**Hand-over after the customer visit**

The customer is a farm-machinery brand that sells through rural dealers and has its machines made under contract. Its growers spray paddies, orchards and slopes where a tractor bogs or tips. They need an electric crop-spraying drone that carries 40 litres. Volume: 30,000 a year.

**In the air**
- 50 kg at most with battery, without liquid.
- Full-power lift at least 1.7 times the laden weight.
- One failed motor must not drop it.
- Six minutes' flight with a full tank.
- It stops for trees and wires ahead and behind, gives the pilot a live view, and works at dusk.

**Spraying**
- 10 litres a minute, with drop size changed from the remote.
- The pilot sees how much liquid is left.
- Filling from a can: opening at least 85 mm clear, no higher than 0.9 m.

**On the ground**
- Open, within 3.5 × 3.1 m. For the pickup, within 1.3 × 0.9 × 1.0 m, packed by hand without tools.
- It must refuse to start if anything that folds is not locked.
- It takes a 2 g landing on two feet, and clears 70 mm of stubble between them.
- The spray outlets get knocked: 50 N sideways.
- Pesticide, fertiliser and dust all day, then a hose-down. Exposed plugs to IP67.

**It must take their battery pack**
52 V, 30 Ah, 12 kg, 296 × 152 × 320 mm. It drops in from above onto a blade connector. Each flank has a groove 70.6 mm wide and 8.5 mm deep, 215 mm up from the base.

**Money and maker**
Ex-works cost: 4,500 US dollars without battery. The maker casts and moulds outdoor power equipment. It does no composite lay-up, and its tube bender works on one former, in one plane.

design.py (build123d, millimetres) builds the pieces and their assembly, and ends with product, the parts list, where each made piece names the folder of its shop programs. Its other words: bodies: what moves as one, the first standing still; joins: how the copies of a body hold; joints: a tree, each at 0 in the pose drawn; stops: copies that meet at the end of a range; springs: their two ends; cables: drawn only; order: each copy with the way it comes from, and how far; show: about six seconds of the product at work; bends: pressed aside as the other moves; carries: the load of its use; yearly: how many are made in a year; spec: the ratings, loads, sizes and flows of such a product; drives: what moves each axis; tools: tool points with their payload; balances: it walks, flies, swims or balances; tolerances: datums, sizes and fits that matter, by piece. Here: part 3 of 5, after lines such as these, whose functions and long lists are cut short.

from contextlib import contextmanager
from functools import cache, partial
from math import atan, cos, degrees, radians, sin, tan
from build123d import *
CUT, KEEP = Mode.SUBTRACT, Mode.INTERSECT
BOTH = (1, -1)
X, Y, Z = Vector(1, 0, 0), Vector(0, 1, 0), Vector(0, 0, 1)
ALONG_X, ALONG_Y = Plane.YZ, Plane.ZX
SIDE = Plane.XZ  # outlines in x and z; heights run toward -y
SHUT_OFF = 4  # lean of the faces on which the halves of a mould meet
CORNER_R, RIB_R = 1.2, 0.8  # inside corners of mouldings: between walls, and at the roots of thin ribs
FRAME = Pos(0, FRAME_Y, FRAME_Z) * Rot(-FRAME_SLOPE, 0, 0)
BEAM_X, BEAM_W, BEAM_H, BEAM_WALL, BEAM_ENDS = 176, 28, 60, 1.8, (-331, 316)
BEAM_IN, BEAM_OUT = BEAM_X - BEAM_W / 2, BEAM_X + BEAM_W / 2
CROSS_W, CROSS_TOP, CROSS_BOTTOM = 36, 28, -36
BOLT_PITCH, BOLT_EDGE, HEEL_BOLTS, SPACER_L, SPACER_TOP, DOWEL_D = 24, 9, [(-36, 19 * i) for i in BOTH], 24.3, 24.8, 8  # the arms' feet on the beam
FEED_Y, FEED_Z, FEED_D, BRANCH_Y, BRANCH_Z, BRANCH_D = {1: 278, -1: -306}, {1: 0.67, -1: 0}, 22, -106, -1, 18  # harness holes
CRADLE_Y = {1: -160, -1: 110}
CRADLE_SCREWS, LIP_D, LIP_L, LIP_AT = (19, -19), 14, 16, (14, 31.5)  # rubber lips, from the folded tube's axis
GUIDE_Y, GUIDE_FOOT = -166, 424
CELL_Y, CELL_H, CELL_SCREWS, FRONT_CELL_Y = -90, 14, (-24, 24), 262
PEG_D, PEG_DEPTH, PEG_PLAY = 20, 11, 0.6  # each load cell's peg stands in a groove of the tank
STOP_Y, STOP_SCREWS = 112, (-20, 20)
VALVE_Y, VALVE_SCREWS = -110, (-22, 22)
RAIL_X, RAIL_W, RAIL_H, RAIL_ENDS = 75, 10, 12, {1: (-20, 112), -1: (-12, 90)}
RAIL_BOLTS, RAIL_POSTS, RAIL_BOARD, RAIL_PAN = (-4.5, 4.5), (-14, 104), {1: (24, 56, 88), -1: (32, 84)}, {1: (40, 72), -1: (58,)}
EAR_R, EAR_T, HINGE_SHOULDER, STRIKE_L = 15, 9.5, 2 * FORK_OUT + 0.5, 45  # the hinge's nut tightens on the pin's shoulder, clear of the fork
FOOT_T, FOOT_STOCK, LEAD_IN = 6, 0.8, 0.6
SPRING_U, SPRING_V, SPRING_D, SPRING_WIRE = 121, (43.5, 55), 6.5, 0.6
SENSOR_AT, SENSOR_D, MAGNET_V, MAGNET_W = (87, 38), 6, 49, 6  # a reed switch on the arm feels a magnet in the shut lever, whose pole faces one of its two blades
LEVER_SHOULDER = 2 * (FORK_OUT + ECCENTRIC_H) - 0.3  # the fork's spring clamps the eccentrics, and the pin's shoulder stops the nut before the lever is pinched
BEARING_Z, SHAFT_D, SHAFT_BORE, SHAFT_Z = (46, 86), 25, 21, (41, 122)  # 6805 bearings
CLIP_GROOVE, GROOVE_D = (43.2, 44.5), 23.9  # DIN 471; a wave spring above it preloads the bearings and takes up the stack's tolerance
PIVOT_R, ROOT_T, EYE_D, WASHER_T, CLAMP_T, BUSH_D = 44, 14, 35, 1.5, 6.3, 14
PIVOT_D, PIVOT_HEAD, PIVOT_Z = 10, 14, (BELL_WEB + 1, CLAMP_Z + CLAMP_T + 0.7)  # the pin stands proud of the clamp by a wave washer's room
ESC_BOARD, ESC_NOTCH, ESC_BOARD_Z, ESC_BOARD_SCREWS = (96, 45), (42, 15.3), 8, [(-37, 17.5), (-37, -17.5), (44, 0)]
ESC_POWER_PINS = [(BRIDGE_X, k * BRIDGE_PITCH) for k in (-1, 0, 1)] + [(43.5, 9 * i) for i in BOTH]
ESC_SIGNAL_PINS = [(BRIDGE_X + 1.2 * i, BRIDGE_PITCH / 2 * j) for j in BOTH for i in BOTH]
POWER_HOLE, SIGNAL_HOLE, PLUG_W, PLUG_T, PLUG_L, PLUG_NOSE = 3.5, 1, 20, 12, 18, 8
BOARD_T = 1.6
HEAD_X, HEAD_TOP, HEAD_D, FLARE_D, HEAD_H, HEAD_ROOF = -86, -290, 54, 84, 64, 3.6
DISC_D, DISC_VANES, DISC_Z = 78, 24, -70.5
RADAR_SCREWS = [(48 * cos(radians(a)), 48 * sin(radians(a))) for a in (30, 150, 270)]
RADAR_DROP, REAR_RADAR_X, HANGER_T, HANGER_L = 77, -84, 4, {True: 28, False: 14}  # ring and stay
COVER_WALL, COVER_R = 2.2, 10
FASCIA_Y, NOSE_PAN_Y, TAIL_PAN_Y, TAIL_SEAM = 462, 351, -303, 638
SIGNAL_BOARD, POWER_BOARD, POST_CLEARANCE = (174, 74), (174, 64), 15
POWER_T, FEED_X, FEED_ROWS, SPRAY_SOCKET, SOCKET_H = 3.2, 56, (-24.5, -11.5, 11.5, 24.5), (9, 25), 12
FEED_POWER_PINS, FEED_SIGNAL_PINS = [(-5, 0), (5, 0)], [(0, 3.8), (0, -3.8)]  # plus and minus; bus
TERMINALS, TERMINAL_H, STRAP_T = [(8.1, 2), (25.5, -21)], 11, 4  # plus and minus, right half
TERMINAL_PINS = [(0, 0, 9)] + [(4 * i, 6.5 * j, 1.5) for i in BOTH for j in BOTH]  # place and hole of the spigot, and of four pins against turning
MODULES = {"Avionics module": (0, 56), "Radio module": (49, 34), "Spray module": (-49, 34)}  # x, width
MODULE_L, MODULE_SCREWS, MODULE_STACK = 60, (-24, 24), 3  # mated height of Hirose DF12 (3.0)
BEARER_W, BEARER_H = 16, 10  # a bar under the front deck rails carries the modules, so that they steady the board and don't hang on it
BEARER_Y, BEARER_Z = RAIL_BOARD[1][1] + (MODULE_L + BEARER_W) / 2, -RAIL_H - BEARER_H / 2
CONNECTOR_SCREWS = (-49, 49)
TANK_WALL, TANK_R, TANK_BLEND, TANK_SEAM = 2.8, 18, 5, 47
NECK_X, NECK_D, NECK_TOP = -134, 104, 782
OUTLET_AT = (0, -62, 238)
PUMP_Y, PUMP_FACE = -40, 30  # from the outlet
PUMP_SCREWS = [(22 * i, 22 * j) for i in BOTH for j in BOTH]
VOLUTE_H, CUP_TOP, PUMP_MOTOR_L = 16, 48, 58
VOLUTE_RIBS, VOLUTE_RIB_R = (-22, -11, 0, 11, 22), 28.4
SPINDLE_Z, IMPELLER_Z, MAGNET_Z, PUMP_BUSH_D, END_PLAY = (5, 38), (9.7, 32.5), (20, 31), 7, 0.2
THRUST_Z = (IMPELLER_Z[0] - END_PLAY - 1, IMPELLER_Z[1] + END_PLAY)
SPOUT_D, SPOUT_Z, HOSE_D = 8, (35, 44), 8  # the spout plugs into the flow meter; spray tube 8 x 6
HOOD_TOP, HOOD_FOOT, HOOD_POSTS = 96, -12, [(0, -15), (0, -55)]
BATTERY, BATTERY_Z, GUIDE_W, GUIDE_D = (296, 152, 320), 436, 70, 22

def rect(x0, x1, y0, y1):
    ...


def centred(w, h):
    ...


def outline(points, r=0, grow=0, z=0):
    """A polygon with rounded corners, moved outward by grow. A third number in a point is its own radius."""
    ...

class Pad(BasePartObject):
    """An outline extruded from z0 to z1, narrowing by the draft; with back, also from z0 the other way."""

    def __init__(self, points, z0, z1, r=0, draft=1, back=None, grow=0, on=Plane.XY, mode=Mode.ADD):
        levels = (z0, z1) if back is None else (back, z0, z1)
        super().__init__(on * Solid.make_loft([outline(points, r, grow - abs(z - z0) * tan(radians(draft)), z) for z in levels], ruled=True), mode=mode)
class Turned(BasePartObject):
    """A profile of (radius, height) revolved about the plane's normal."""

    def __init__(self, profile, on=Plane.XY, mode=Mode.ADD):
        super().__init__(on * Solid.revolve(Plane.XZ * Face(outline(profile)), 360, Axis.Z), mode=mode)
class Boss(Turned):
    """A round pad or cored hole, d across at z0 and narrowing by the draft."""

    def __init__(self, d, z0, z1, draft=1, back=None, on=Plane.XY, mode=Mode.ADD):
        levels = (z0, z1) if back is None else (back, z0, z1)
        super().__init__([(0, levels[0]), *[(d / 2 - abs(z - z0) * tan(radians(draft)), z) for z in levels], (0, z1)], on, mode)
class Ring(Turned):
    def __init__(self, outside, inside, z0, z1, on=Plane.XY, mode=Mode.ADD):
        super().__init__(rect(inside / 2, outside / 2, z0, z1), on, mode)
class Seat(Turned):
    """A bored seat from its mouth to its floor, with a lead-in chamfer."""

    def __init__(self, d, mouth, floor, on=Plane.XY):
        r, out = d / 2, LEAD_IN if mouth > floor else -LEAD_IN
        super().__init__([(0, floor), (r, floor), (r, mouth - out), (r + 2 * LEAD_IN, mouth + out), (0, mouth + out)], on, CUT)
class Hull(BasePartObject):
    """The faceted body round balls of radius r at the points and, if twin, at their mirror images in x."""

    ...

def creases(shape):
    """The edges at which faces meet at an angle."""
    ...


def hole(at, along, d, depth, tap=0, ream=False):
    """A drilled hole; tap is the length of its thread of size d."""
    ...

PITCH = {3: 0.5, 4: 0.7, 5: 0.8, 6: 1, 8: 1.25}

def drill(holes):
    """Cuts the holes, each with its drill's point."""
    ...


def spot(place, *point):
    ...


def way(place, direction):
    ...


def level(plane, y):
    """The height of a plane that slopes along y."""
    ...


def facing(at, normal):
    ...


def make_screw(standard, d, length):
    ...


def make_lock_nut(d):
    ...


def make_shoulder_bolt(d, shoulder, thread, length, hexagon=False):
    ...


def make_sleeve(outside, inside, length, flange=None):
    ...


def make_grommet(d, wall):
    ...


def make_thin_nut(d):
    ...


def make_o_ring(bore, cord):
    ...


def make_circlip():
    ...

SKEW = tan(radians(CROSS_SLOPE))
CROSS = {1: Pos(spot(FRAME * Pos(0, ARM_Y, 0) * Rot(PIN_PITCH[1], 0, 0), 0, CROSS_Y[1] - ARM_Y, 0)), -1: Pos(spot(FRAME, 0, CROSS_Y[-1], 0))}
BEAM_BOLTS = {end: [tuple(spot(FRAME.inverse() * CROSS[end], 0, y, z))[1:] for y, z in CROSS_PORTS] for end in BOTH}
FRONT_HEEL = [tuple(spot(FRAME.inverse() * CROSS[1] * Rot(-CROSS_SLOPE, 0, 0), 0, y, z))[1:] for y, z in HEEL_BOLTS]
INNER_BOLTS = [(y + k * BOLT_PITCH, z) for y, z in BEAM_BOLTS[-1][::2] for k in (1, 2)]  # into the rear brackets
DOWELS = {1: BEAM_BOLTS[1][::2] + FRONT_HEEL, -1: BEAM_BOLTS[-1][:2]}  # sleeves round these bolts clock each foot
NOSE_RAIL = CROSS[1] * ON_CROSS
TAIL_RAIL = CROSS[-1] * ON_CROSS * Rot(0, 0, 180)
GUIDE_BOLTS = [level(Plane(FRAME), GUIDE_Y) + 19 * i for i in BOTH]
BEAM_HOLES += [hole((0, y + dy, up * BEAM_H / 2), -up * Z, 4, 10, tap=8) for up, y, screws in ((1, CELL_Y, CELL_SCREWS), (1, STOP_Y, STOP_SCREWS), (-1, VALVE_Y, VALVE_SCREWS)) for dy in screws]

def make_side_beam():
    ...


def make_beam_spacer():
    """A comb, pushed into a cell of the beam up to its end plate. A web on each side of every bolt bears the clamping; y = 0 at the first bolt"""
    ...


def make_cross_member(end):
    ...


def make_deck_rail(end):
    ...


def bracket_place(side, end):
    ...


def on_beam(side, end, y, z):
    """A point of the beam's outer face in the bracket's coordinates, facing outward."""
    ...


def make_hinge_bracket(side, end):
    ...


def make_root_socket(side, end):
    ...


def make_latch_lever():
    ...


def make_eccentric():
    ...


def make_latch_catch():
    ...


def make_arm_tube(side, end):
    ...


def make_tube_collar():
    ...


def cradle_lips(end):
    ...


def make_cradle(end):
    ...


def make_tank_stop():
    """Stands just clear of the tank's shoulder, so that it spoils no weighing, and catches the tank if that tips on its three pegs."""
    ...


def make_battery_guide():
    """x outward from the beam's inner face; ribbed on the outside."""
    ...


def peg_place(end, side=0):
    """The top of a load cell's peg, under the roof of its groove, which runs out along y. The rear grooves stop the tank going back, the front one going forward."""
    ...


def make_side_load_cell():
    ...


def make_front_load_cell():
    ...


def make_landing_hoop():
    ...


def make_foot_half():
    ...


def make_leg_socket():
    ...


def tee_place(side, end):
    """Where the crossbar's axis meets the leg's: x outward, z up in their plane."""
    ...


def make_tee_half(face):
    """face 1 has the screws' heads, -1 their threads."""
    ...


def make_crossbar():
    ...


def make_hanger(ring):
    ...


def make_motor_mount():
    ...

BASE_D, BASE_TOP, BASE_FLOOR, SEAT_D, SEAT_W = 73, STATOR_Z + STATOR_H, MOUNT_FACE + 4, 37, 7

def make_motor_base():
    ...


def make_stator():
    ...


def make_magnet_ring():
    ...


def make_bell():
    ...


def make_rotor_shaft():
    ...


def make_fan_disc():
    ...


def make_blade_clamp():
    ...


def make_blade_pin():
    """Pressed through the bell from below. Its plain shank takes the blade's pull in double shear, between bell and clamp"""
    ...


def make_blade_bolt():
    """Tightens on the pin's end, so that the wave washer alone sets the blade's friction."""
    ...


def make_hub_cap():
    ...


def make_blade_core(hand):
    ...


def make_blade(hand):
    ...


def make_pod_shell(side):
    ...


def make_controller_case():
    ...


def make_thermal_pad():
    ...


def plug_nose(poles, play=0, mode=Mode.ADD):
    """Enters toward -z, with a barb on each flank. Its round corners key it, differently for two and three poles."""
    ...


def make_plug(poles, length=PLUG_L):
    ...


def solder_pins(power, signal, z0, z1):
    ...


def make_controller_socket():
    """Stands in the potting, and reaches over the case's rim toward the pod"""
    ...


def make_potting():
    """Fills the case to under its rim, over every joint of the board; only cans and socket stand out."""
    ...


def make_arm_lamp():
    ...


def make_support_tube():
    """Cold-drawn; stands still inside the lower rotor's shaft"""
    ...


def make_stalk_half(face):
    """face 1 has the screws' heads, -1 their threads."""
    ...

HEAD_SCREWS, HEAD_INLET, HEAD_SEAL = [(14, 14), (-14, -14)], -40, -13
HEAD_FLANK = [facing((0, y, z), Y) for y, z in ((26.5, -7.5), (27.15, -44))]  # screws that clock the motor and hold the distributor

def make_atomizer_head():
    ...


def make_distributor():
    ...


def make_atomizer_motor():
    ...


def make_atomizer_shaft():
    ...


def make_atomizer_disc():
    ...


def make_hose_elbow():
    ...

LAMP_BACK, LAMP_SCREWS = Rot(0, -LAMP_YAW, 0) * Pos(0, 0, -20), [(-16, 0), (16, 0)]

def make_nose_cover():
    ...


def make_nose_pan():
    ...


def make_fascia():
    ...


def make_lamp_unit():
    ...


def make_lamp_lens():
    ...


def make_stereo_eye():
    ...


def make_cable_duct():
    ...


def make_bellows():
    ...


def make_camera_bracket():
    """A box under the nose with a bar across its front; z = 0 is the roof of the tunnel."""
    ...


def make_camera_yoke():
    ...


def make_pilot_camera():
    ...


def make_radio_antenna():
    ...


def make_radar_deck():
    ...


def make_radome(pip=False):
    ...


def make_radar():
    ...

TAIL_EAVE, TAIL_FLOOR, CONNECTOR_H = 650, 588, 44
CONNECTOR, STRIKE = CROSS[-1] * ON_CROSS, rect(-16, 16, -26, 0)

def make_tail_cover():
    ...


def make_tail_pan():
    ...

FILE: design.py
def make_tail_gasket():
    """Stuck to the rear cross member, it closes the slit in front of the pan's floor, whose edge presses it in by 30 %"""
    low, lip = TAIL_FLOOR - 4 - CROSS[-1].position.Z, TAIL_PAN_Y - 3.4 - CROSS[-1].position.Y
    with BuildPart() as p:
        Pad([(lip, low), *[(SKEW * z - CROSS_W / 2, z) for z in (low, low + 10)], (lip, low + 10)], 1 - BEAM_IN, BEAM_IN - 1, draft=0, on=ALONG_X)
    return p.part


def make_satellite_antenna():
    with BuildPart() as p:
        Turned([(0, 0), (17, 0, 3), (17, -24), (0, -24)])
    return p.part


def make_battery_connector():
    with BuildPart() as p:
        Pad(centred(110, 20), 0, 5, 9, 0)
        Pad(centred(84, 20), 0, CONNECTOR_H, 9, 0)
        Pad(STRIKE, CONNECTOR_H - 10, CONNECTOR_H, 3, 0)
        Pad(rect(-13, 13, CONNECTOR_H - 5, CONNECTOR_H + 9), 18, 22, 4, 0, on=SIDE)
        Pad(rect(-9, 9, CONNECTOR_H, CONNECTOR_H + 5), 17, 23, 1, 0, on=SIDE, mode=CUT)
        with GridLocations(5.4, 0, 12, 1):
            Pad(centred(1.2, 12), CONNECTOR_H, CONNECTOR_H + 13, draft=0)
        Pad(centred(8, 14), CONNECTOR_H + 9, CONNECTOR_H + 13, draft=0, mode=CUT)  # the data blades meet last
        with GridLocations(72, 0, 2, 1):
            Turned([(0, CONNECTOR_H), (2.4, CONNECTOR_H), (2.4, CONNECTOR_H + 14), (0.8, CONNECTOR_H + 18), (0, CONNECTOR_H + 18)])  # guide pins
        drill([hole((x, 0, 5), -Z, 4.5, 6) for x in CONNECTOR_SCREWS])
    return p.part


def make_battery():
    (w, d, h), socket = BATTERY, CONNECTOR.position - Vector(0, GUIDE_Y, BATTERY_Z)
    floor = BEAM_IN - GUIDE_D - 0.45
    groove = [(floor - CORNER_R, 0), (w, 0), (w, 215), (floor, 215), (floor, CORNER_R)]  # its lead-in clears the root of the guide's ledge
    with BuildPart() as p:
        Pad(centred(w, d), 0, h - 26, 14, 0)
        Pad(rect(-60, 60, socket.Y - 28, 0), socket.Z + CONNECTOR_H + 0.3, h - 26, 10, 0)
        Pad([(-85, h - 27), (85, h - 27), (70, h + 6, 10), (-70, h + 6, 10)], -13, 13, draft=0, on=SIDE)
        Pad([(-66, h - 26), (66, h - 26), (58, h - 4, 6), (-58, h - 4, 6)], -14, 14, draft=0, on=SIDE, mode=CUT)
        for side in BOTH:
            Pad([(side * x, z) for x, z in groove], -GUIDE_W / 2 - 0.3, GUIDE_W / 2 + 0.3, draft=0, on=SIDE, mode=CUT)
            with Locations((0, side * d / 2)), GridLocations(24, 0, 10, 1):
                Pad(centred(12, 8), 25, 210, draft=0, mode=CUT)
        with Locations(socket):
            Pad(centred(77, 12.2), CONNECTOR_H - 1, CONNECTOR_H + 19, draft=0, mode=CUT)
            Pad(rect(-14, 14, -23, -17), CONNECTOR_H - 1, CONNECTOR_H + 10, draft=0, mode=CUT)
    return p.part


# ---- Tank ----

TANK_SEAT = Plane(FRAME * Pos(0, 0, BEAM_H / 2 + CELL_H + TANK_R))
TANK_STEP = Plane((0, 264, 558), x_dir=X, z_dir=(0, -0.02, 1))  # rests on the front load cell
TANK_TOP = [(188, -56, level(TANK_SEAT, -56)), (194, TANK_SEAM, level(TANK_SEAT, TANK_SEAM)), (188, 122, 616), (72, 274, 619), (188, -56, 700), (194, TANK_SEAM, 700), (188, 122, 690), (72, 274, 656),
            (166, -52, 732), (170, TANK_SEAM, 735), (148, 112, 724), (62, 232, 700)]
TANK_WAIST = [(134, -48, 660), (138, TANK_SEAM, 660), (134, 170, 660), (56, 266, 640), *[(x, y, level(TANK_STEP, y)) for x, y in ((56, 266), (134, 170), (138, TANK_SEAM))], (134, -48, 556)]
TANK_BELLY = [(130, -44, 600), (134, TANK_SEAM, 600), (130, 160, 600), (70, 222, 600), (130, -44, 250), (134, TANK_SEAM, 250), (130, 150, 380), (70, 212, 380), (100, -44, 212), (102, TANK_SEAM, 210), (70, 110, 232)]
TANK_BACK = [(48, -70, 520), (48, -70, 790), (80, -110, 500), (80, -110, 790)]
TANK_OUTLET = hole(OUTLET_AT, Y, 24, 4)
TANK_GRIP = [(14, 10, 738), (18, -110, 734), (30, 28, 790), (36, -110, 790)]
GROOVE_R = 3.5
TANK_GROOVE = [(half + 0.02 * run, run - half, z) for z, flare in ((-GROOVE_R, 0), (-16, 1.2)) for half in [PEG_D / 2 + PEG_PLAY - GROOVE_R + flare] for run in (0, 50)]


CAP_LEAD, CAP_LUG, CAP_OPEN, GASKET_T = 10, (15, 30), 170, 1.7  # two starts; each lug's start and length in degrees


def helical_rib(root, tip, z, start, length):
    """A run of thread from the wall at radius root, z high at 0 degrees."""
    wall = root + (root - tip) / 2
    section = Plane.XZ * Face(outline([(wall, z - 1.85), (tip, z - 0.8), (tip, z + 0.8), (wall, z + 1.85)]))
    rib = Solid.sweep(section, Wire([Edge.make_helix(CAP_LEAD, CAP_LEAD * length / 360, root)]), is_frenet=True)
    return [Pos(0, 0, CAP_LEAD * start / 360) * Rot(0, 0, start + turn) * rib for turn in (0, 180)]


def neck_thread(d):
    """In the cap's coordinates."""
    return helical_rib(d / 2, d / 2 + 2, -11, 0, 180)


def cap_windows(d):
    """The openings through which the cap's lugs are moulded."""
    r, floor, top, lean = d / 2, -12.8, 8, tan(radians(SHUT_OFF))
    window = Rot(0, 0, -10) * Solid.revolve(Plane.XZ * Face(outline([(r + 0.3, floor), (r + 2.6, floor), (r + 2.8, top), (r + 0.3 - (top - floor) * lean, top)])), CAP_LUG[1] + 20, Axis.Z)
    for angle, i in zip((-2, CAP_LUG[1] + 2), BOTH):
        window = window.split(Plane(Rot(0, 0, angle) * facing((0, 0, floor), (0, i, lean))))
    return [Rot(0, 0, CAP_LUG[0] + turn) * window for turn in (0, 180)]


def screw_cap(d, vent=0):
    """z = 0 bears on the gasket."""
    r = d / 2
    with BuildPart() as p:
        Turned([(vent / 2, 0), (r + 2.4, 0), (r + 2.6, -17), (r + 5.6, -17), (r + 5.3, 2.8, 1.5), (vent / 2, 2.8)])
        add(cap_windows(d), mode=CUT)
        add(helical_rib(r + 2.4, r + 0.4, -13.18, *CAP_LUG))
    return p.part


FILLER = Pos(NECK_X, TANK_SEAM, NECK_TOP + GASKET_T)
STRAINER_D, STRAINER_L, BARB_L = 36, 86, 16
STRAINER_CAP = Location(Plane((0, -STRAINER_L - GASKET_T, 0), x_dir=X, z_dir=-Y))


@cache
def tank_body(wall=0):
    with BuildPart() as p:
        for points in (TANK_TOP, TANK_WAIST, TANK_BELLY):
            Hull(points, TANK_R - wall)
            if points is not TANK_TOP:
                fillet(creases(p.part), TANK_BLEND + wall)
        with Locations((NECK_X, TANK_SEAM)):
            Ring(NECK_D - 2 * wall, 0, 700, NECK_TOP + wall)
        fillet([edge for edge in creases(p.part) if edge.center().Z < NECK_TOP - 1], TANK_BLEND + wall)
        for points in (TANK_BACK, TANK_GRIP):
            Hull(points, TANK_R + wall, mode=CUT)
        for end, side in ((1, 0), (-1, 1), (-1, -1)):  # the rear grooves are open outboard, so that their two pegs hold the tank between them
            Hull([tuple(spot(peg_place(end, side), i * (x + 36 * (i == -side)), y, z)) for x, y, z in TANK_GROOVE for i in BOTH], GROOVE_R + wall, twin=False, mode=CUT)
        if not wall:
            add([FILLER * rib for rib in neck_thread(NECK_D)])
    return p.part


def make_tank():
    with BuildPart() as p:
        add(tank_body())
        add(tank_body(TANK_WALL), mode=CUT)
        drill([TANK_OUTLET])
    return p.part


def make_filler_cap():
    r = NECK_D / 2
    with BuildPart() as p:
        add(screw_cap(NECK_D, vent=10))
        Ring(NECK_D + 20, NECK_D + 8, -17, -14.5)
        with PolarLocations(r + 6.8, 12):
            Pad(centred(5, 3), -15, 0, 1, 2)
        with GridLocations(0, 26, 1, 2):
            Pad(centred(92, 3), 2, 12, 1, 2)
    return p.part


def make_gasket(outside, lip, inside, thick):
    """Its lip stands in the neck."""
    with BuildPart() as p:
        Ring(outside, inside, 0, thick)
        Ring(lip, lip - 2.6, -3, 0)
    return p.part


def make_vent():
    with BuildPart() as p:
        Turned([(0, -4), (4.6, -4), (5.8, -0.6), (5.8, 0), (5.1, 0), (5.1, 2.8), (9, 2.8), (9, 8, 2), (0, 8)])
    return p.part


def manifold_core(side=0):
    """The strainer's bore, or the port to one pump with its bolt holes."""
    with BuildPart() as p:
        if side:
            with Locations((0, PUMP_Y)):
                Boss(15.6, side * 8, side * 80, -0.6, on=ALONG_X)
                Pad(centred(52, 52), side * PUMP_FACE, side * 90, draft=-1, on=ALONG_X)
                with Locations(*[(0, y, z) for y, z in PUMP_SCREWS]):
                    Ring(4.5, 0, side * (PUMP_FACE - 4.2), side * 40, on=ALONG_X)
        else:
            Turned([(0, BARB_L + 1), (6.3, BARB_L + 1), (6.5, 0), (9.5, -1), (10, -3), (14.3, -3), (15.2, -STRAINER_L), (20, -STRAINER_L), (21, -130), (0, -130)], on=ALONG_Y)
    return p.part


def make_manifold():
    with BuildPart() as p:
        Turned([(0, 0), (23, 0), (23, -3), (STRAINER_D / 2, -3.3), (STRAINER_D / 2, -STRAINER_L), (0, -STRAINER_L)], on=ALONG_Y)
        add([STRAINER_CAP * rib for rib in neck_thread(STRAINER_D)])
        with Locations((0, PUMP_Y)):
            Ring(22, 0, -PUMP_FACE, PUMP_FACE, on=ALONG_X)
            for side in BOTH:
                Pad(rect(side * (PUMP_FACE - 4.2), side * 40, -27, 27), 0, 27, draft=0.6, back=-27)
        Pad(centred(2 * PUMP_FACE, 300), -50, 50, draft=0, mode=KEEP)
        Pad(rect(-60, 60, -200, 0), 0, 50, draft=0.6, back=-50, mode=KEEP)
        Turned([(0, -1), (11.8, -1), (11.8, 2), (8, 2.4), (8, 11), (8.9, 11.2), (7.8, BARB_L), (0, BARB_L + 0.3)], on=ALONG_Y)  # pilot for the weld, barb for the suction hose
        with Locations(*HOOD_POSTS):
            Boss(9, 32, 10, -1)
            Boss(3.3, 32, 18.5, 0.5, mode=CUT)
        for side in (0, *BOTH):
            add(manifold_core(side), mode=CUT)
    return p.part


def make_strainer_cap():
    with BuildPart() as p:
        add(screw_cap(STRAINER_D))
        with PolarLocations(24.8, 6):
            Pad(centred(5, 4.4), -17, 1, 1.8)
    return p.part


def pump_ears(z0, z1, back=None):
    with PolarLocations(0, 4, 45):
        Pad(rect(26, 29, -2, 2), z0, z1, draft=0.6, back=back)
    with Locations(*PUMP_SCREWS):
        Boss(9.5, z0, z1, 0.6, back)
        Boss(4.5, z0, z1, -0.6, back, mode=CUT)


def volute_core():
    with BuildPart() as p:
        with Locations((0, 0, 10)):
            Boss(5, 20, 75, -0.6, on=ALONG_Y)
    return p.part

def make_volute():
    with BuildPart() as p:
        Boss(54, 10, VOLUTE_H, back=0)
        pump_ears(10, VOLUTE_H, 0)
        with Locations(*[Rot(0, 0, middle + turn) for middle in (0, 180, 270) for turn in VOLUTE_RIBS]):
            Pad(rect(26, VOLUTE_RIB_R, -1.4, 1.4), 10, VOLUTE_H - 1, back=1)
        with Locations((0, 0, 10)):
            Turned([(0, 20), (4.8, 20), (4.8, SPOUT_Z[0]), (SPOUT_D / 2, SPOUT_Z[0]), (SPOUT_D / 2, SPOUT_Z[1] - 1.5), (SPOUT_D / 2 - 0.4, SPOUT_Z[1]), (0, SPOUT_Z[1])], on=ALONG_Y)
        add(volute_core(), mode=CUT)
        Turned([(0, 0), (8, 0), (8.1, 4), (21.8, 4, 1), (22, VOLUTE_H), (0, VOLUTE_H)], mode=CUT)
        Pad(centred(17, 2), 4, 0)
        Boss(7.6, 0, THRUST_Z[0])
        Boss(4.02, SPINDLE_Z[0] - 0.3, THRUST_Z[0], -0.5, mode=CUT)  # holds the spindle's front end
        Ring(24.8, 19.2, 0, 1.6, mode=CUT)  # O-ring 20 x 2
        Ring(51.6, 47.4, VOLUTE_H - 1.2, VOLUTE_H, mode=CUT)  # O-ring 48 x 1.5
    return p.part


def make_pump_cup():
    seat, end = THRUST_Z[1] + 1, SPINDLE_Z[1]
    with BuildPart() as p:
        for z, taper in ((VOLUTE_H, 0), (CUP_TOP, 0.4)):
            with BuildSketch(Plane.XY.offset(z)):
                Circle(27 - taper + CORNER_R)
                with PolarLocations(Vector(PUMP_SCREWS[0]).length, 4, 45), Locations(Rot(0, 0, 180)):
                    Circle(4.75 - taper + CORNER_R)
                offset(amount=-CORNER_R)  # blends the ears into the wall
        loft(ruled=True)
        Turned([(0, CUP_TOP), (24.4, CUP_TOP), (24, 19, CORNER_R), (15.2, 19, RIB_R), (15, end + 2, 2), (0, end + 2)], mode=CUT)
        Turned([(0, end), (1.97, end), (1.985, seat), (4.4, seat), (4.5, end - 0.5, RIB_R), (13.2, end - 0.5, CORNER_R), (13.5, VOLUTE_H), (0, VOLUTE_H)], mode=CUT)
        with Locations(*PUMP_SCREWS):
            Boss(4.5, VOLUTE_H, CUP_TOP, -0.6, mode=CUT)
    return p.part


def make_impeller_magnet():
    """Four flats in its bore carry the torque."""
    with BuildPart() as p:
        Ring(22, 0, *MAGNET_Z)
        Pad(centred(10, 12), *MAGNET_Z, 4, 0, mode=CUT)
    return p.part


def moulded_impeller():
    """Vanes swept back. Three pins hold the magnet in the mould."""
    nose, tail = IMPELLER_Z
    with BuildPart() as p:
        Turned([(3, nose), (5.2, nose), (5.4, 17.8), (7.8, 17.8), (8, 12.5), (20.5, 12.5), (20.5, 15), (12.6, 15), (12.4, tail), (3.25, tail)])
        with PolarLocations(13.5, 6), Locations(Rot(0, 0, -35)):
            Pad(centred(14, 1.8), 13, 4.8, 0.6)
        with PolarLocations(8.5, 3):
            Boss(2.5, tail, MAGNET_Z[1] - 0.15, 3, mode=CUT)
    return p.part


IMPELLER_BORE = hole((0, 0, IMPELLER_Z[1]), -Z, PUMP_BUSH_D, 25, ream=True)


def make_impeller():
    with BuildPart() as p:
        add(moulded_impeller())
        add(make_impeller_magnet(), mode=CUT)
        drill([IMPELLER_BORE])
    return p.part


def make_drive_magnet():
    """Its ring of magnets lies level with the impeller's, so that they pull neither way."""
    with BuildPart() as p:
        Turned([(16, MAGNET_Z[0]), (21, MAGNET_Z[0]), (21, 47), (0, 47), (0, 41), (19, 41), (19, MAGNET_Z[1]), (16, MAGNET_Z[1])])
        add(make_motor_shaft(4.98, 40, 48), mode=CUT)
    return p.part


def make_motor_shaft(d, z0, z1):
    """With a flat."""
    with BuildPart() as p:
        Ring(d, 0, z0, z1)
        Pad(rect(d / 2 - 0.5, d, -d, d), z0, z0 + 12, draft=0, mode=CUT)
    return p.part


def make_pump_motor():
    with BuildPart() as p:
        Pad(centred(54, 54), 0, 4, 5, 0)
        Turned([(0, 0), (26, 0), (26, PUMP_MOTOR_L, 4), (0, PUMP_MOTOR_L)])
        for z in (14, 46):
            Ring(53, 51, z, z + 0.8, mode=CUT)
        drill([hole((0, 0, 0), Z, 5.05, 30)] + [hole((x, y, 0), Z, 4.5, 5) for x, y in PUMP_SCREWS])
    return p.part


METER_AT, DRIVER_AT, UNIT_SCREWS, HOSE_PORT, LEAD_PORT, PORT_D = (0, -35), (0, -71), (-45, 45), (92, -22), (92, -62), 18


def under_hood_skirt():
    """A wing hangs over the end of each pump; the back has a notch over the strainer."""
    skirt = [(106, 28), (118, HOOD_FOOT), (180, HOOD_FOOT), (180, -40)]
    with BuildPart() as p:
        Pad(skirt + [(-x, z) for x, z in skirt[::-1]], -30, 120, draft=0, on=SIDE)
        Pad([(-46, 27), (46, 27), (34, 40), (-34, 40)], 80, 120, draft=0, on=SIDE)
    return p.part


def make_pump_hood():
    with BuildPart() as p:
        for wall, mode in ((0, Mode.ADD), (2, CUT)):
            Hull([(112, -11, HOOD_TOP - 7), (112, -78, HOOD_TOP - 7), (131, -10.5, 50), (133, -9, -25), (131, -72, 50), (133, -73.5, -25), (115, -82.3, -25)], 7 - wall, mode=mode)
        add(under_hood_skirt(), mode=CUT)
        Pad([(-85.6, 54), (-90, 54), (-90, HOOD_TOP), (-84, HOOD_TOP)], -45, 45, draft=0, on=ALONG_X, mode=CUT)  # sunk panel
        with Locations(*HOOD_POSTS):
            Boss(12, 32, HOOD_TOP - 1, -0.6)
            Boss(8.6, 35, HOOD_TOP, -0.6, mode=CUT)
            Ring(4.5, 0, 32, 36, mode=CUT)
        with Locations(*[(x, y) for x in UNIT_SCREWS for _, y in (METER_AT, DRIVER_AT)]):
            Ring(3.4, 0, HOOD_TOP - 3, HOOD_TOP, mode=CUT)
        with Locations(*[(i * x, y) for i in BOTH for x, y in (HOSE_PORT, LEAD_PORT)]):
            Ring(PORT_D, 0, HOOD_TOP - 3, HOOD_TOP, mode=CUT)
    return p.part


def make_hood_unit(depth, high, ports=False):
    """Hangs from z = 0 on two screws."""
    mouth = SPOUT_Z[0] + 1 - (HOOD_TOP - 2)
    with BuildPart() as p:
        Pad(centred(116, depth), 0, -high, 4, 0)
        if ports:
            with Locations((0, PUMP_Y - METER_AT[1])), GridLocations(2 * (PUMP_FACE + 10), 0, 2, 1):
                Ring(14, 5.5, mouth, -high)
                Seat(SPOUT_D + 0.2, mouth, mouth + 9)
                Ring(SPOUT_D + 2.4, 0, mouth + 2.5, mouth + 4.5, mode=CUT)  # O-ring 8 x 1.5
            for side in BOTH:
                with Locations((0, 0, -24)):
                    Ring(14, HOSE_D + 0.1, 58 * side, 66 * side, on=ALONG_X)  # push-in fitting, ISO 14743
        drill([hole((x, 0, 0), -Z, 3, 8) for x in UNIT_SCREWS])
    return p.part


def round_nose(play=0, mode=Mode.ADD):
    """With a latching bead and a key."""
    Turned([(0, 0), (6 + play, 0), (6 + play, -2 + play), (6.4 + play, -2 + play), (6 + play, -4), (6 + play, -9 - play), (0, -9 - play)], mode=mode)
    Pad(rect(0, 7, -1, 1), 0, -9, draft=0, grow=play, mode=mode)


def make_hood_socket():
    r = PORT_D / 2 - 0.05
    with BuildPart() as p:
        Turned([(0, 6), (r, 6), (r, 2), (r + 2, 2), (r + 2, 0), (r, 0), (r, -2.05), (r + 0.5, -2.05), (r - 0.5, -7), (0, -7)])
        with Locations((0, 0, 6)):
            round_nose(0.05, CUT)
    return p.part


def make_round_plug(tail):
    with BuildPart() as p:
        Turned([(0, 0), (9.5, 0), (9.5, 8), (tail / 2 + 1, 9), (tail / 2, PLUG_L), (0, PLUG_L)])
        round_nose()
    return p.part


def make_spray_valve():
    bore = HOSE_D / 2 + 0.05  # push-in fittings, ISO 14743
    with BuildPart() as p:
        Pad(centred(24, 56), 0, -3, 4, 0)
        Pad(centred(24, 28), 0, -30, 4, 0)
        Turned([(0, -30), (11, -30), (11, -50), (7, -52), (7, -64), (bore, -64), (bore, -52), (0, -52)])
        with Locations((0, 0, -40)):
            Turned([(0, 0), (7, 0), (7, -32), (bore, -32), (bore, -20), (0, -20)], on=ALONG_Y)
        drill([hole((0, y, 0), -Z, 4.5, 4) for y in VALVE_SCREWS])
    return p.part


# ---- Boards and modules ----

BOARD_Y = {end: sum(ys) / len(ys) for end, ys in RAIL_BOARD.items()}
BOARD_SCREWS = {end: [(i * RAIL_X, y - BOARD_Y[end]) for i in BOTH for y in RAIL_BOARD[end]] for end in BOTH}
MODULE_HOLES = [(x, y) for x, _ in MODULES.values() for y in MODULE_SCREWS]
POWER_SOCKETS = [Pos(x, y, POWER_T) * Rot(0, 0, 180 * (x < 0)) for x, y in [(side * FEED_X, y) for side in BOTH for y in FEED_ROWS] + [SPRAY_SOCKET]]
ESC_OUTLINE = [(i * x, i * j * y) for i in BOTH for j in (-1, 1) for x, y in ((ESC_BOARD[0] / 2, ESC_NOTCH[1]), ESC_NOTCH, (ESC_NOTCH[0], ESC_BOARD[1] / 2))[::j]]


def make_board(corners, screws, holes=(), thickness=BOARD_T):
    """holes: places, and their diameter."""
    with BuildPart() as p:
        Pad(corners, 0, thickness, draft=0)
        for places, d in ((screws, 3.2), *holes):
            with Locations(*places):
                Hole(d / 2)
    return p.part


def make_controller_board():
    return make_board(ESC_OUTLINE, ESC_BOARD_SCREWS, [(ESC_POWER_PINS, POWER_HOLE), (ESC_SIGNAL_PINS, SIGNAL_HOLE)])


def make_power_board():
    pins = [([spot(at, *pin, 0) for at in POWER_SOCKETS for pin in places], d) for places, d in ((FEED_POWER_PINS, POWER_HOLE), (FEED_SIGNAL_PINS, SIGNAL_HOLE))]
    terminals = [([(side * x + u, y + v) for x, y in TERMINALS for side in BOTH], d) for u, v, d in TERMINAL_PINS]
    return make_board(centred(*POWER_BOARD), BOARD_SCREWS[-1], [([(i * RAIL_X, 0) for i in BOTH], POST_CLEARANCE), *terminals, *pins], POWER_T)


def make_battery_terminal():
    with BuildPart() as p:
        Pad(centred(16, 16), 0, TERMINAL_H, 1, 0)
        for u, v, d in TERMINAL_PINS:
            with Locations((u, v)):
                Ring(d - 0.2, 0, -POWER_T, 0)
        Ring(8, 0, 1, TERMINAL_H, mode=CUT)
    return p.part


def make_battery_lug():
    """The pressed end of a laminated strap."""
    with BuildPart() as p:
        Pad(centred(16, 18), 0, STRAP_T, 1, 0)
        Hole(4.2)
    return p.part


def make_feed_socket():
    with BuildPart() as p:
        Pad(centred(PLUG_W, PLUG_T), 0, SOCKET_H, 1, 0)
        solder_pins(FEED_POWER_PINS, FEED_SIGNAL_PINS, -POWER_T - 1, 0)
        with Locations((0, 0, SOCKET_H)):
            plug_nose(2, 0.05, CUT)
    return p.part


def make_signal_board():
    return make_board(centred(*SIGNAL_BOARD), BOARD_SCREWS[1] + MODULE_HOLES)


MODULE_MOUNT = Vector(0, MODULE_L / 2, BEARER_Z)
BEARER_HOLES = [hole((i * RAIL_X, 0, BEARER_H / 2), -Z, 4.5, BEARER_H + 1) for i in BOTH] + [hole((x, BEARER_W / 2, 0), -Y, 4.8, BEARER_W + 1) for x, _ in MODULES.values()]


def make_module_bearer():
    with BuildPart() as p:
        Box(2 * RAIL_X + RAIL_W, BEARER_W, BEARER_H)
        drill(BEARER_HOLES)
    return p.part


def make_module(width):
    with BuildPart() as p:
        Pad(centred(width, MODULE_L), -MODULE_STACK, -22, 4, 0)
        with Locations(*[(0, y) for y in MODULE_SCREWS]):
            Ring(6, 0, -MODULE_STACK, 0)
        with GridLocations(6, 0, width // 6 - 1, 1):
            Pad(centred(2, 50), -22, -28, draft=0)
        drill([hole((0, y, 0), -Z, 3, 9) for y in MODULE_SCREWS] + [hole(MODULE_MOUNT, -Y, 4, 11)])
    return p.part


# ---- Pieces ----

CAST, PROFILE, TUBE, NYLON, COVER = "aluminium A380", "aluminium 6063-T6", "aluminium 6061-T6", "PA6-GF30", "PC-ABS"
BLACK, MATT, GREY, SLATE, STEEL = "#202124 paint", "#232427 plastic", "#9b9ca1 plastic", "#55565b plastic", "stainless steel"
pieces, shapes = {}, {}


def made(name, material, finish, build, *sizes, **words):
    pieces[name], shapes[name] = {"folder": name.lower().replace(" ", "_"), "material": material, "finish": finish, **words}, (build, *sizes)


def bought(name, sold_as, material, finish, grams, build, *sizes, **words):
    pieces[name], shapes[name] = {"bought": sold_as, "material": material, "finish": finish, "grams": grams, **words}, (build, *sizes)


def standard(name, sold_as, build, *sizes):
    pieces[name], shapes[name] = {"bought": sold_as, "finish": STEEL}, (build, *sizes)
    return name


@cache
def piece(name):
    build, *sizes = shapes[name]
    return build(*sizes)


def thread(d, start, end, male=False, pitch=None):
    return {"male": male, "d": d, "pitch": pitch or PITCH[d], "from": start, "to": end}


def corner(side, end):
    return ("front " if end > 0 else "rear ") + ("right" if side > 0 else "left")


def bracket_name(side, end):
    return "Hinge bracket " + ("front" if end > 0 else corner(side, end))


made("Side beam", PROFILE, "black anodised aluminium", make_side_beam)
for end, word in ((1, "Front"), (-1, "Rear")):
    made(f"{word} cross member", PROFILE, "black anodised aluminium", make_cross_member, end)
    made(f"{word} deck rail", PROFILE, "aluminium", make_deck_rail, end)
    made(f"{word} arm cradle", NYLON, MATT, make_cradle, end)
    for side in BOTH:
        made(bracket_name(side, end), CAST, BLACK, make_hinge_bracket, side, end)
        made(f"Root socket {corner(side, end)}", CAST, BLACK, make_root_socket, side, end)
        bought(f"Arm tube {corner(side, end)}", f"roll-wrapped carbon tube 50 x 46 with an insulating outer glass ply, {corner(side, end)}, cut, drilled and edges sealed", "carbon fibre", "#38383b plastic", 290 if end > 0 else 275, make_arm_tube, side, end)
made("Beam spacer", CAST, "aluminium", make_beam_spacer)
bought("Dowel sleeve", "dowel sleeve 8 x 6.4 x 7", STEEL, STEEL, 1, make_sleeve, DOWEL_D + 0.02, 6.4, 7)
bought("Rivet nut", "flush rivet nut M4", STEEL, STEEL, 1.2, make_sleeve, 6.04, 4, 9, threads=[thread(4, (0, 0, 0), (0, 0, 9))])
bought("Cradle lip", "rubber cord 14 mm, 70 Shore A", "rubber EPDM", "black rubber", 3, make_sleeve, LIP_D, 0, LIP_L)
bought("Grommet", "grommet 14 mm for an 18 mm hole", "rubber EPDM", "black rubber", 1, make_grommet, BRANCH_D, BEAM_WALL)
bought("Hose bush", "cable bush 28 x 26 x 6", "PA6", MATT, 0.6, make_sleeve, 28.1, 26, 6)
bought("Harness bush", "cable bush 22 x 20 x 8", "PA6", MATT, 0.6, make_sleeve, FEED_D - 0.04, FEED_D - 2, 8)
made("Tank stop", NYLON, MATT, make_tank_stop)
made("Battery guide", NYLON, MATT, make_battery_guide)
bought("Side load cell", "load cell 50 kg, bridge type", "aluminium", BLACK, 35, make_side_load_cell)
bought("Front load cell", "load cell 50 kg, bending beam", "aluminium", "aluminium", 60, make_front_load_cell)

made("Leg socket", CAST, BLACK, make_leg_socket)
made("Landing hoop", TUBE, BLACK, make_landing_hoop)
made("Crossbar", TUBE, BLACK, make_crossbar)
made("Tee half", NYLON, MATT, make_tee_half, 1)
made("Tee back", NYLON, MATT, make_tee_half, -1)
made("Foot half", NYLON, MATT, make_foot_half)
made("Radar ring", NYLON, MATT, make_hanger, True)
made("Radar stay", NYLON, MATT, make_hanger, False)
made("Radome", "ASA", GREY, make_radome)
made("Rear radome", "ASA", "#808186 plastic", make_radome, True)
bought("Radar", "phased-array radar 24 GHz, 15 V 12 W", "aluminium", "#3a3b3f paint", 520, make_radar, threads=[thread(4, (x, y, 0), (x, y, 10)) for x, y in RADAR_SCREWS])
bought("Radar plug", "sealed plug, 4 x 3 A, IP67", "PA6", MATT, 6, make_round_plug, 10)

bought("Hinge pin", "hardened hexagon shoulder bolt 10 x 66.5, M8", "stainless steel 420", STEEL, 50, make_shoulder_bolt, 10, HINGE_SHOULDER, 8, 12, True, threads=[thread(8, -HINGE_SHOULDER * Z, -(HINGE_SHOULDER + 12) * Z, True)])
bought("Lever pin", "hardened low-head shoulder bolt 6 x 70.7, M5", "stainless steel 420", STEEL, 19, make_shoulder_bolt, 6, LEVER_SHOULDER, 5, 8, threads=[thread(5, -LEVER_SHOULDER * Z, -(LEVER_SHOULDER + 8) * Z, True)])
bought("Latch eccentric", "eccentric bush 6 x 8.5, hexagon 10", STEEL, STEEL, 2.5, make_eccentric)
bought("Hinge bush", "flanged steel-backed PTFE plain bearing 10 x 12 x 9", "steel", STEEL, 3, make_sleeve, 12.02, 10.03, 8, 18)
bought("Strike pin", "hardened centre-grooved pin ISO 8743 6 x 45", "stainless steel 420", STEEL, 10, make_sleeve, 6.04, 0, STRIKE_L)
for name, d, length, grams in (("Keeper pin", 4, 22, 2.2), ("Catch pin", 4, 32, 3.2)):
    bought(name, f"grooved pin ISO 8740 {d} x {length}", STEEL, STEEL, grams, make_sleeve, d + 0.04, 0, length)
bought("Lock sensor", "potted reed switch 6 x 22 with side lead", "PA6", MATT, 1.5, make_sleeve, SENSOR_D - 0.06, 0, 22)
standard("Lock magnet", "MAGNET 6x3", make_sleeve, 6, 0, 3)
made("Latch lever", CAST, BLACK, make_latch_lever)
made("Latch catch", NYLON, MATT, make_latch_catch)
made("Catch spring", "stainless steel 304", STEEL, make_sleeve, SPRING_D, SPRING_D - 2 * SPRING_WIRE, SPRING_V[1] - SPRING_V[0])
made("Tube collar", NYLON, MATT, make_tube_collar)

made("Motor mount", CAST, BLACK, make_motor_mount)
made("Motor base", CAST, "aluminium", make_motor_base)
made("Bell", CAST, BLACK, make_bell)
made("Rotor shaft", "stainless steel 303", STEEL, make_rotor_shaft)
MOTOR = "frameless outrunner motor 10033, 48 rpm/V, 52 V 4000 W"
bought("Stator", MOTOR, "copper", "copper", 680, make_stator)
bought("Magnet ring", MOTOR, "steel", "#2b2c30 paint", 400, make_magnet_ring)
standard("Bearing outer ring", "BEARING 6805", make_sleeve, SEAT_D, 29.2, SEAT_W)
standard("Bearing inner ring", "BEARING 6805", make_sleeve, 28.8, SHAFT_D, SEAT_W)
bought("Bearing spring", "nested wave spring for a 25 mm shaft, free height 2.8, 250 N at 1.5", "stainless spring steel 301", STEEL, 0.8, make_sleeve, 28.8, SHAFT_D + 0.2, BEARING_Z[0] - CLIP_GROOVE[1])
bought("Circlip", "circlip DIN 471 25 x 1.2", "stainless spring steel 301", STEEL, 1.9, make_circlip, flexible=True)
made("Fan disc", NYLON, MATT, make_fan_disc)
made("Blade clamp", CAST, BLACK, make_blade_clamp)
made("Hub cap", "TPU", MATT, make_hub_cap)
made("Blade anticlockwise", NYLON, MATT, make_blade, 1)
made("Blade clockwise", NYLON, MATT, make_blade, -1)
made("Blade core anticlockwise", NYLON, MATT, make_blade_core, 1)
made("Blade core clockwise", NYLON, MATT, make_blade_core, -1)
bought("Blade bush", "plain bearing 10 x 14 x 14", "bronze", "bronze", 9, make_sleeve, BUSH_D + 0.03, PIVOT_D + 0.02, ROOT_T)
bought("Blade washer", "friction washer 10 x 24 x 1.5", "PTFE", "#b8b8b4 plastic", 1.2, make_sleeve, 24, 10.2, WASHER_T)
bought("Blade pin", "hardened headed pin 10 x 35, tapped M6", "stainless steel 420", STEEL, 22, make_blade_pin, threads=[thread(6, (0, 0, PIVOT_Z[1]), (0, 0, PIVOT_Z[1] - 9))])
bought("Blade bolt", "wafer-head screw M6 x 8, with locking patch", STEEL, STEEL, 7, make_blade_bolt, threads=[thread(6, (0, 0, 0), (0, 0, -8), True)])
standard("Wave washer M10", "DIN137 M10", make_sleeve, 20, 10.5, 0.5)
made("Pod shell left", NYLON, "#2f3033 plastic", make_pod_shell, 1)
made("Pod shell right", NYLON, "#2f3033 plastic", make_pod_shell, -1)
made("Controller case", CAST, BLACK, make_controller_case)
made("Controller board", "FR4", "green plastic", make_controller_board)
bought("Thermal pad", "self-adhesive gap pad 13 x 42 x 2, pressed to 1.5", "silicone", "#7d8fa6 plastic", 2, make_thermal_pad)
bought("Potting", "two-part silicone potting compound", "silicone", "#3a3b3f plastic", 36, make_potting)
bought("Controller socket", "sealed right-angle board socket, 5 x 90 A and 4 signals, IP67", "PBT-GF30 V0", MATT, 38, make_controller_socket)
bought("Feed plug", "sealed plug, 2 x 90 A and 4 signals, IP67", "PA6", MATT, 10, make_plug, 2)
bought("Motor plug", "sealed plug, 3 x 90 A, IP67", "PA6", MATT, 11, make_plug, 3)
bought("Arm lamp", "navigation lamp, red and green LED, 12 V 1 W", "PC", "#b9bcb8 plastic", 8, make_arm_lamp)

made("Support tube", "stainless steel 304", STEEL, make_support_tube)
made("Stalk half", NYLON, MATT, make_stalk_half, 1)
made("Stalk back", NYLON, MATT, make_stalk_half, -1)
made("Atomizer head", NYLON, MATT, make_atomizer_head)
made("Distributor", NYLON, MATT, make_distributor)
made("Atomizer disc", "acetal (POM)", MATT, make_atomizer_disc)
SPINNER = "sealed brushless motor 3642, 52 V 360 W"
bought("Atomizer motor", SPINNER, "aluminium", "aluminium", 170, make_atomizer_motor, threads=[thread(3, (x, y, -HEAD_ROOF), (x, y, -11)) for x, y in HEAD_SCREWS] + [thread(3, *[spot(HEAD_FLANK[0], 0, 0, z) for z in (-3, -9)])])
bought("Atomizer motor shaft", SPINNER, STEEL, STEEL, 9, make_atomizer_shaft, threads=[thread(3, (0, 0, DISC_Z + 2.5), (0, 0, DISC_Z + 10))])
bought("Hose elbow", "bulkhead elbow M8 with seal, nipple and clamping ring for tube 8 x 6", "PP", "#c9ccd2 plastic", 2, make_hose_elbow, threads=[thread(8, (0, 0, 0), (-7.4, 0, 0), True)])

made("Nose cover", COVER, GREY, make_nose_cover)
made("Nose pan", COVER, GREY, make_nose_pan)
made("Fascia", COVER, GREY, make_fascia)
made("Radar deck", COVER, GREY, make_radar_deck)
made("Cable duct", COVER, SLATE, make_cable_duct)
made("Bellows", "rubber EPDM", "black rubber", make_bellows)
made("Camera bracket", NYLON, MATT, make_camera_bracket)
made("Signal board", "FR4", "green plastic", make_signal_board)
made("Module bearer", PROFILE, "aluminium", make_module_bearer)
for name, (_, width) in MODULES.items():
    bought(name, f"sealed {name.lower()} 12 V 4 W, with gasketed DF12 header", "aluminium", SLATE.replace("plastic", "paint"), 2 * width + 10, make_module, width, threads=[thread(3, (0, y, 0), (0, y, -8)) for y in MODULE_SCREWS] + [thread(4, MODULE_MOUNT, MODULE_MOUNT - 10.5 * Y)])
bought("Lamp unit", "twin LED spotlight 12 V 10 W", "aluminium", "#3a3b3f paint", 45, make_lamp_unit, threads=[thread(3, spot(LAMP_BACK, *at, 0), spot(LAMP_BACK, *at, 7.5)) for at in LAMP_SCREWS])
bought("Lamp lens", "twin LED spotlight 12 V 10 W", "PC", "chrome", 1, make_lamp_lens)
bought("Stereo eye", "stereo camera head M8 with its socket in the back, 5 V 1 W", "aluminium", "black plastic", 4, make_stereo_eye, threads=[thread(8, (0, 0, 0), (0, 0, -8), True)])
GIMBAL = "pilot camera on tilt servo 12 V 4 W"
bought("Camera yoke", GIMBAL, NYLON, SLATE, 55, make_camera_yoke, threads=[thread(3, (16 * i, 0, 29), (16 * i, 0, 23)) for i in BOTH])
bought("Pilot camera", GIMBAL, NYLON, MATT, 40, make_pilot_camera)
bought("Radio antenna", "rod antenna 2.4 and 5.8 GHz, bulkhead stud M6", "ABS", MATT, 12, make_radio_antenna, threads=[thread(6, (0, 0, -2.5), (0, 0, 4), True)])

made("Tail cover", COVER, GREY, make_tail_cover)
made("Tail pan", COVER, GREY, make_tail_pan)
bought("Tail gasket", "self-adhesive closed-cell EPDM foam strip 10 x 12", "foam", "black rubber", 4, make_tail_gasket)
bought("Tail grommet", "membrane grommet for an 18 mm hole", "rubber EPDM", "black rubber", 1, make_grommet, BRANCH_D, COVER_WALL)
made("Power board", "FR4", "green plastic", make_power_board)
bought("Feed socket", "sealed board socket, 2 x 90 A and 2 signals, IP67", "PBT-GF30 V0", MATT, 6, make_feed_socket)
bought("Feed elbow", "sealed side-entry plug, 2 x 90 A and 2 signals, IP67", "PA6", MATT, 8, make_plug, 2, SOCKET_H)
bought("Battery terminal", "through-hole reflow power terminal M8, 350 A", "brass", "zinc steel", 15, make_battery_terminal, threads=[thread(8, (0, 0, TERMINAL_H), (0, 0, 1))])
bought("Battery lug", "lug of an insulated laminated copper strap 16 x 4, 350 A", "copper", "zinc steel", 9, make_battery_lug)
bought("Satellite antenna", "helix RTK antenna 34 mm, self-adhesive", "ABS", "white plastic", 20, make_satellite_antenna)
bought("Battery connector", "blade connector, 10 power and 2 data blades, 60 V 400 A, 700 A for 30 s, with latch strike", "PBT-GF30 V0", MATT, 130, make_battery_connector)
bought("Battery", "lithium battery pack 14S 52.2 V 30 Ah with latch, soft-start switch, fuse, protection, thermistor and CAN gauge", "PC", "#46474c plastic", 12000, make_battery)

made("Tank", "HDPE", "#ececee plastic", make_tank)
made("Filler cap", "PP", "#3c3c40 plastic", make_filler_cap)
bought("Cap gasket", "lipped gasket 103 x 94 x 2.5, closed-cell EPDM foam", "foam", "black rubber", 2, make_gasket, NECK_D - 1, 98, 94, 2.5)
bought("Vent", "push-in breather valve 10 mm", "rubber EPDM", "black rubber", 2, make_vent)
made("Manifold", "HDPE", MATT, make_manifold)
made("Strainer cap", "PP", MATT, make_strainer_cap)
bought("Strainer", "mesh strainer 27 x 83, 50 mesh", "stainless steel 316", STEEL, 12, make_sleeve, 27, 25.5, 83.3)
bought("Strainer gasket", "lipped gasket 35 x 24 x 2", "rubber EPDM", "black rubber", 1.5, make_gasket, 35.4, 30.2, 24, 2)
made("Volute", "PP-GF30", MATT, make_volute)
made("Pump cup", "PP-GF30", MATT, make_pump_cup)
made("Impeller", "PP-GF30", "white plastic", make_impeller)
bought("Spindle", "ceramic pin 4 x 33", "ceramic", "white plastic", 1.6, make_sleeve, 4, 0, SPINDLE_Z[1] - SPINDLE_Z[0])
bought("Impeller bush", "carbon-graphite plain bearing 4 x 7 x 23", "ceramic", "black plastic", 1.1, make_sleeve, PUMP_BUSH_D + 0.04, 4.04, 23)
bought("Impeller magnet", "magnet coupling 0.2 N m", "ceramic", "black plastic", 16, make_impeller_magnet)  # ferrite
bought("Thrust washer", "ceramic washer 4 x 8 x 1", "ceramic", "white plastic", 0.2, make_sleeve, 8, 4.1, 1)
bought("Drive magnet", "magnet coupling 0.2 N m", "steel", STEEL, 85, make_drive_magnet)
PUMP_MOTOR = "sealed brushless motor 5258, 52 V 120 W"
bought("Pump motor", PUMP_MOTOR, "aluminium", BLACK, 300, make_pump_motor)
bought("Pump motor shaft", PUMP_MOTOR, STEEL, STEEL, 6, make_motor_shaft, 5, -7.5, 30)
for name, size in (("Port seal", (20, 2)), ("Cup seal", (48, 1.5)), ("Spout seal", (SPOUT_D, 1.5)), ("Head seal", (44, 2.5))):
    standard(name, "ORING %gx%g" % size, make_o_ring, *size)
    pieces[name] |= {"finish": "black rubber", "material": "rubber FKM"}
standard("Washer M4", "ISO7089 M4", make_sleeve, 9, 4.3, 0.8)
made("Pump hood", "PP", "#2f3033 plastic", make_pump_hood)
UNIT_THREADS = [thread(3, (x, 0, 0), (x, 0, -7.5)) for x in UNIT_SCREWS]
bought("Flow meter", "two-channel electromagnetic flow meter 12 V, with push-in outlets for 8 mm tube", "PP", MATT, 190, make_hood_unit, 26, 34, True, threads=UNIT_THREADS)
bought("Spray driver", "potted four-motor and valve driver 52 V 20 A", "aluminium", BLACK, 160, make_hood_unit, 16, 40, threads=UNIT_THREADS)
bought("Hood socket", "sealed snap-in panel socket, 2 x 25 A and 11 x 8 A, IP67", "PA6", MATT, 8, make_hood_socket)
bought("Hood plug", "sealed plug, 2 x 25 A and 11 x 8 A, IP67", "PA6", MATT, 10, make_round_plug, 16)
bought("Spray valve", "solenoid valve 52 V 6 W, with push-in fittings for 8 mm tube", "PP", MATT, 85, make_spray_valve)


# ---- Fitting, in the order of assembly ----

places, bodies, order = {}, {"frame": []}, []
joins, joints, stops, springs, bends, drives = [], [], [], [], [], []
benches, brackets = [order], {}
KINDS = {"Cap": "ISO4762", "Button": "ISO7380", "Tapping": "TAPPING"}


def copy(name, at, body):
    places.setdefault(name, []).append(at)
    bodies.setdefault(body, []).append(f"{name}-{len(places[name])}")
    return bodies[body][-1]


def step(copies, come=None, travel=80):
    benches[-1].append({"put": copies} | ({"from": come, "travel": travel} if come else {}))


def put(name, at=Location(), come=None, travel=80, body="frame", **joined):
    """Fits one copy. come: the way that it comes from, in its own coordinates."""
    new = copy(name, at, body)
    step([new], come and way(at, come), travel)
    joins.extend([new, other, how] for how, other in joined.items())
    return new


def screws(kind, d, length, seats, body="frame", sunk=4):
    size = f"{'M' * (kind != 'Tapping')}{d}x{length}"
    name = standard(f"{kind} screw {size}", f"{KINDS[kind]} {size}", make_screw, KINDS[kind], d, length)
    step([copy(name, at, body) for at in seats], way(seats[0], Z), length + sunk)


def lock_nuts(d, seats, body="frame"):
    name = standard(f"Lock nut M{d}", f"ISO10511 M{d}", make_lock_nut, d)
    step([copy(name, at, body) for at in seats], way(seats[0], Z), 12)


def thin_nut(d):
    return standard(f"Thin nut M{d}", f"ISO4035 M{d}", make_thin_nut, d)


def seats(place, points, z, up=1):
    return [place * facing((x, y, z), up * Z) for x, y in points]


def cross_bolt(place, across, length, body="frame"):
    """Set wet in jointing compound, which keeps liquid out of the hole"""
    screws("Cap", 5, length, seats(place, [(0, 0)], across / 2), body)
    lock_nuts(5, seats(place, [(0, 0)], -across / 2, -1), body)


@contextmanager
def group(name, come, travel):
    """What is built aside, and then fitted as one."""
    benches.append([])
    yield
    steps = benches.pop()
    benches[-1] += [{"group": name, "steps": steps}, {"put": ["@" + name], "from": come, "travel": travel}]


def hinge(name, on, at, axis=Z, **words):
    joints.append({"name": name, "type": "hinge", "on": on, "moves": name, "at": at.position, "axis": way(at, axis), **words})

def fit_frame():
    put("Front cross member", CROSS[1])
    for side in BOTH:
        beam = put("Side beam", FRAME * Pos(side * BEAM_X, 0, 0), side * X)
        for y, z in BEAM_BOLTS[1][::2] + BEAM_BOLTS[-1][1::2]:
            put("Beam spacer", FRAME * Pos(side * BEAM_X, y, 0) * Rot(0, 180 * (z < 0), 180 * (y > 0)), -Y, 100)
        if side > 0:
            put("Grommet", FRAME * facing((BEAM_IN, BRANCH_Y, BRANCH_Z), X), -Z, 20, snap=beam)
            put("Rear cross member", CROSS[-1], -X)
        for end, word in ((1, "Front"), (-1, "Rear")):
            bolts = [FRAME * facing((side * BEAM_OUT, y, z), side * X) for y, z in BEAM_BOLTS[end]]
            if end < 0:
                screws("Cap", 6, 45, bolts[2:])
            for y, z in DOWELS[end]:
                put("Dowel sleeve", FRAME * facing((side * (BEAM_OUT - BEAM_WALL), y, z), side * X), Z, 15, press=beam)
            brackets[side, end] = put(bracket_name(side, end), bracket_place(side, end), on_beam(side, end, 0, 0).z_dir)
            put("Harness bush", FRAME * facing((side * (BEAM_OUT - 2), FEED_Y[end], FEED_Z[end]), side * X), Z, 70, glue=brackets[side, end])
            screws("Cap", 6, 50, [at * Pos(0, 0, FOOT_T) for at in (bolts if end > 0 else bolts[:2])])
            if end < 0:
                screws("Cap", 6, 35, [FRAME * facing((side * BEAM_IN, y, z), -side * X) for y, z in INNER_BOLTS])
            else:
                screws("Cap", 6, 45, [FRAME * facing((side * (BEAM_OUT + FOOT_T), y, z), side * X) for y, z in FRONT_HEEL])
                lock_nuts(6, [FRAME * facing((side * BEAM_IN, y, z), -side * X) for y, z in FRONT_HEEL])
            at = FRAME * Pos(side * BEAM_OUT, CRADLE_Y[end], 0) * Rot(0, 0, 90 - 90 * side)
            for z in CRADLE_SCREWS:
                put("Rivet nut", at * facing((0, 0, z), -X), -Z, 20, crimp=beam)
            cradle = put(f"{word} arm cradle", at, X)
            for lip in cradle_lips(end):
                bends.append([put("Cradle lip", at * facing(lip, Y) * Pos(0, 0, -LIP_L / 2), Z, 30, glue=cradle), f"Arm tube {corner(side, end)}-1"])
            screws("Button", 4, 12, [at * facing((3, 0, z), X) for z in CRADLE_SCREWS])
    for side in BOTH:
        for name, y, up, holes, seat, length in (("Side load cell", CELL_Y, 1, CELL_SCREWS, 9, 16), ("Tank stop", STOP_Y, 1, STOP_SCREWS, 3, 10), ("Spray valve", VALVE_Y, -1, VALVE_SCREWS, -3, 10)):
            at = FRAME * Pos(side * BEAM_X, y, up * BEAM_H / 2)
            put(name, at, up * Z)
            screws("Button", 4, length, seats(at, [(0, y) for y in holes], seat, up))
        at = Pos(side * BEAM_IN, GUIDE_Y, 0) * Rot(0, 0, 90 - 90 * side)
        for z in GUIDE_BOLTS:
            put("Rivet nut", at * facing((0, 0, z), X), -Z, 20, crimp=f"Side beam-{BOTH.index(side) + 1}")
        put("Battery guide", at, -X)
        screws("Button", 4, 12, [at * facing((-4, 0, z), -X) for z in GUIDE_BOLTS], sunk=25)
        for rail, name in ((NOSE_RAIL, "Front deck rail"), (TAIL_RAIL, "Rear deck rail")):
            put(name, rail * Pos(side * RAIL_X, 0, 0), Z)
            screws("Cap", 4, 20, seats(rail, [(side * RAIL_X, y) for y in RAIL_BOLTS], RAIL_H))
    put("Front load cell", NOSE_RAIL, Z)
    screws("Button", 4, 12, seats(NOSE_RAIL, [(x, 0) for x in CELL_SCREWS], 7))


REAR_BAR = Pos(0, *tuple(tee_place(1, -1).position)[1:]) * Location(ALONG_X)
REAR_RADAR = REAR_BAR * Pos(0, -RADAR_DROP, REAR_RADAR_X)
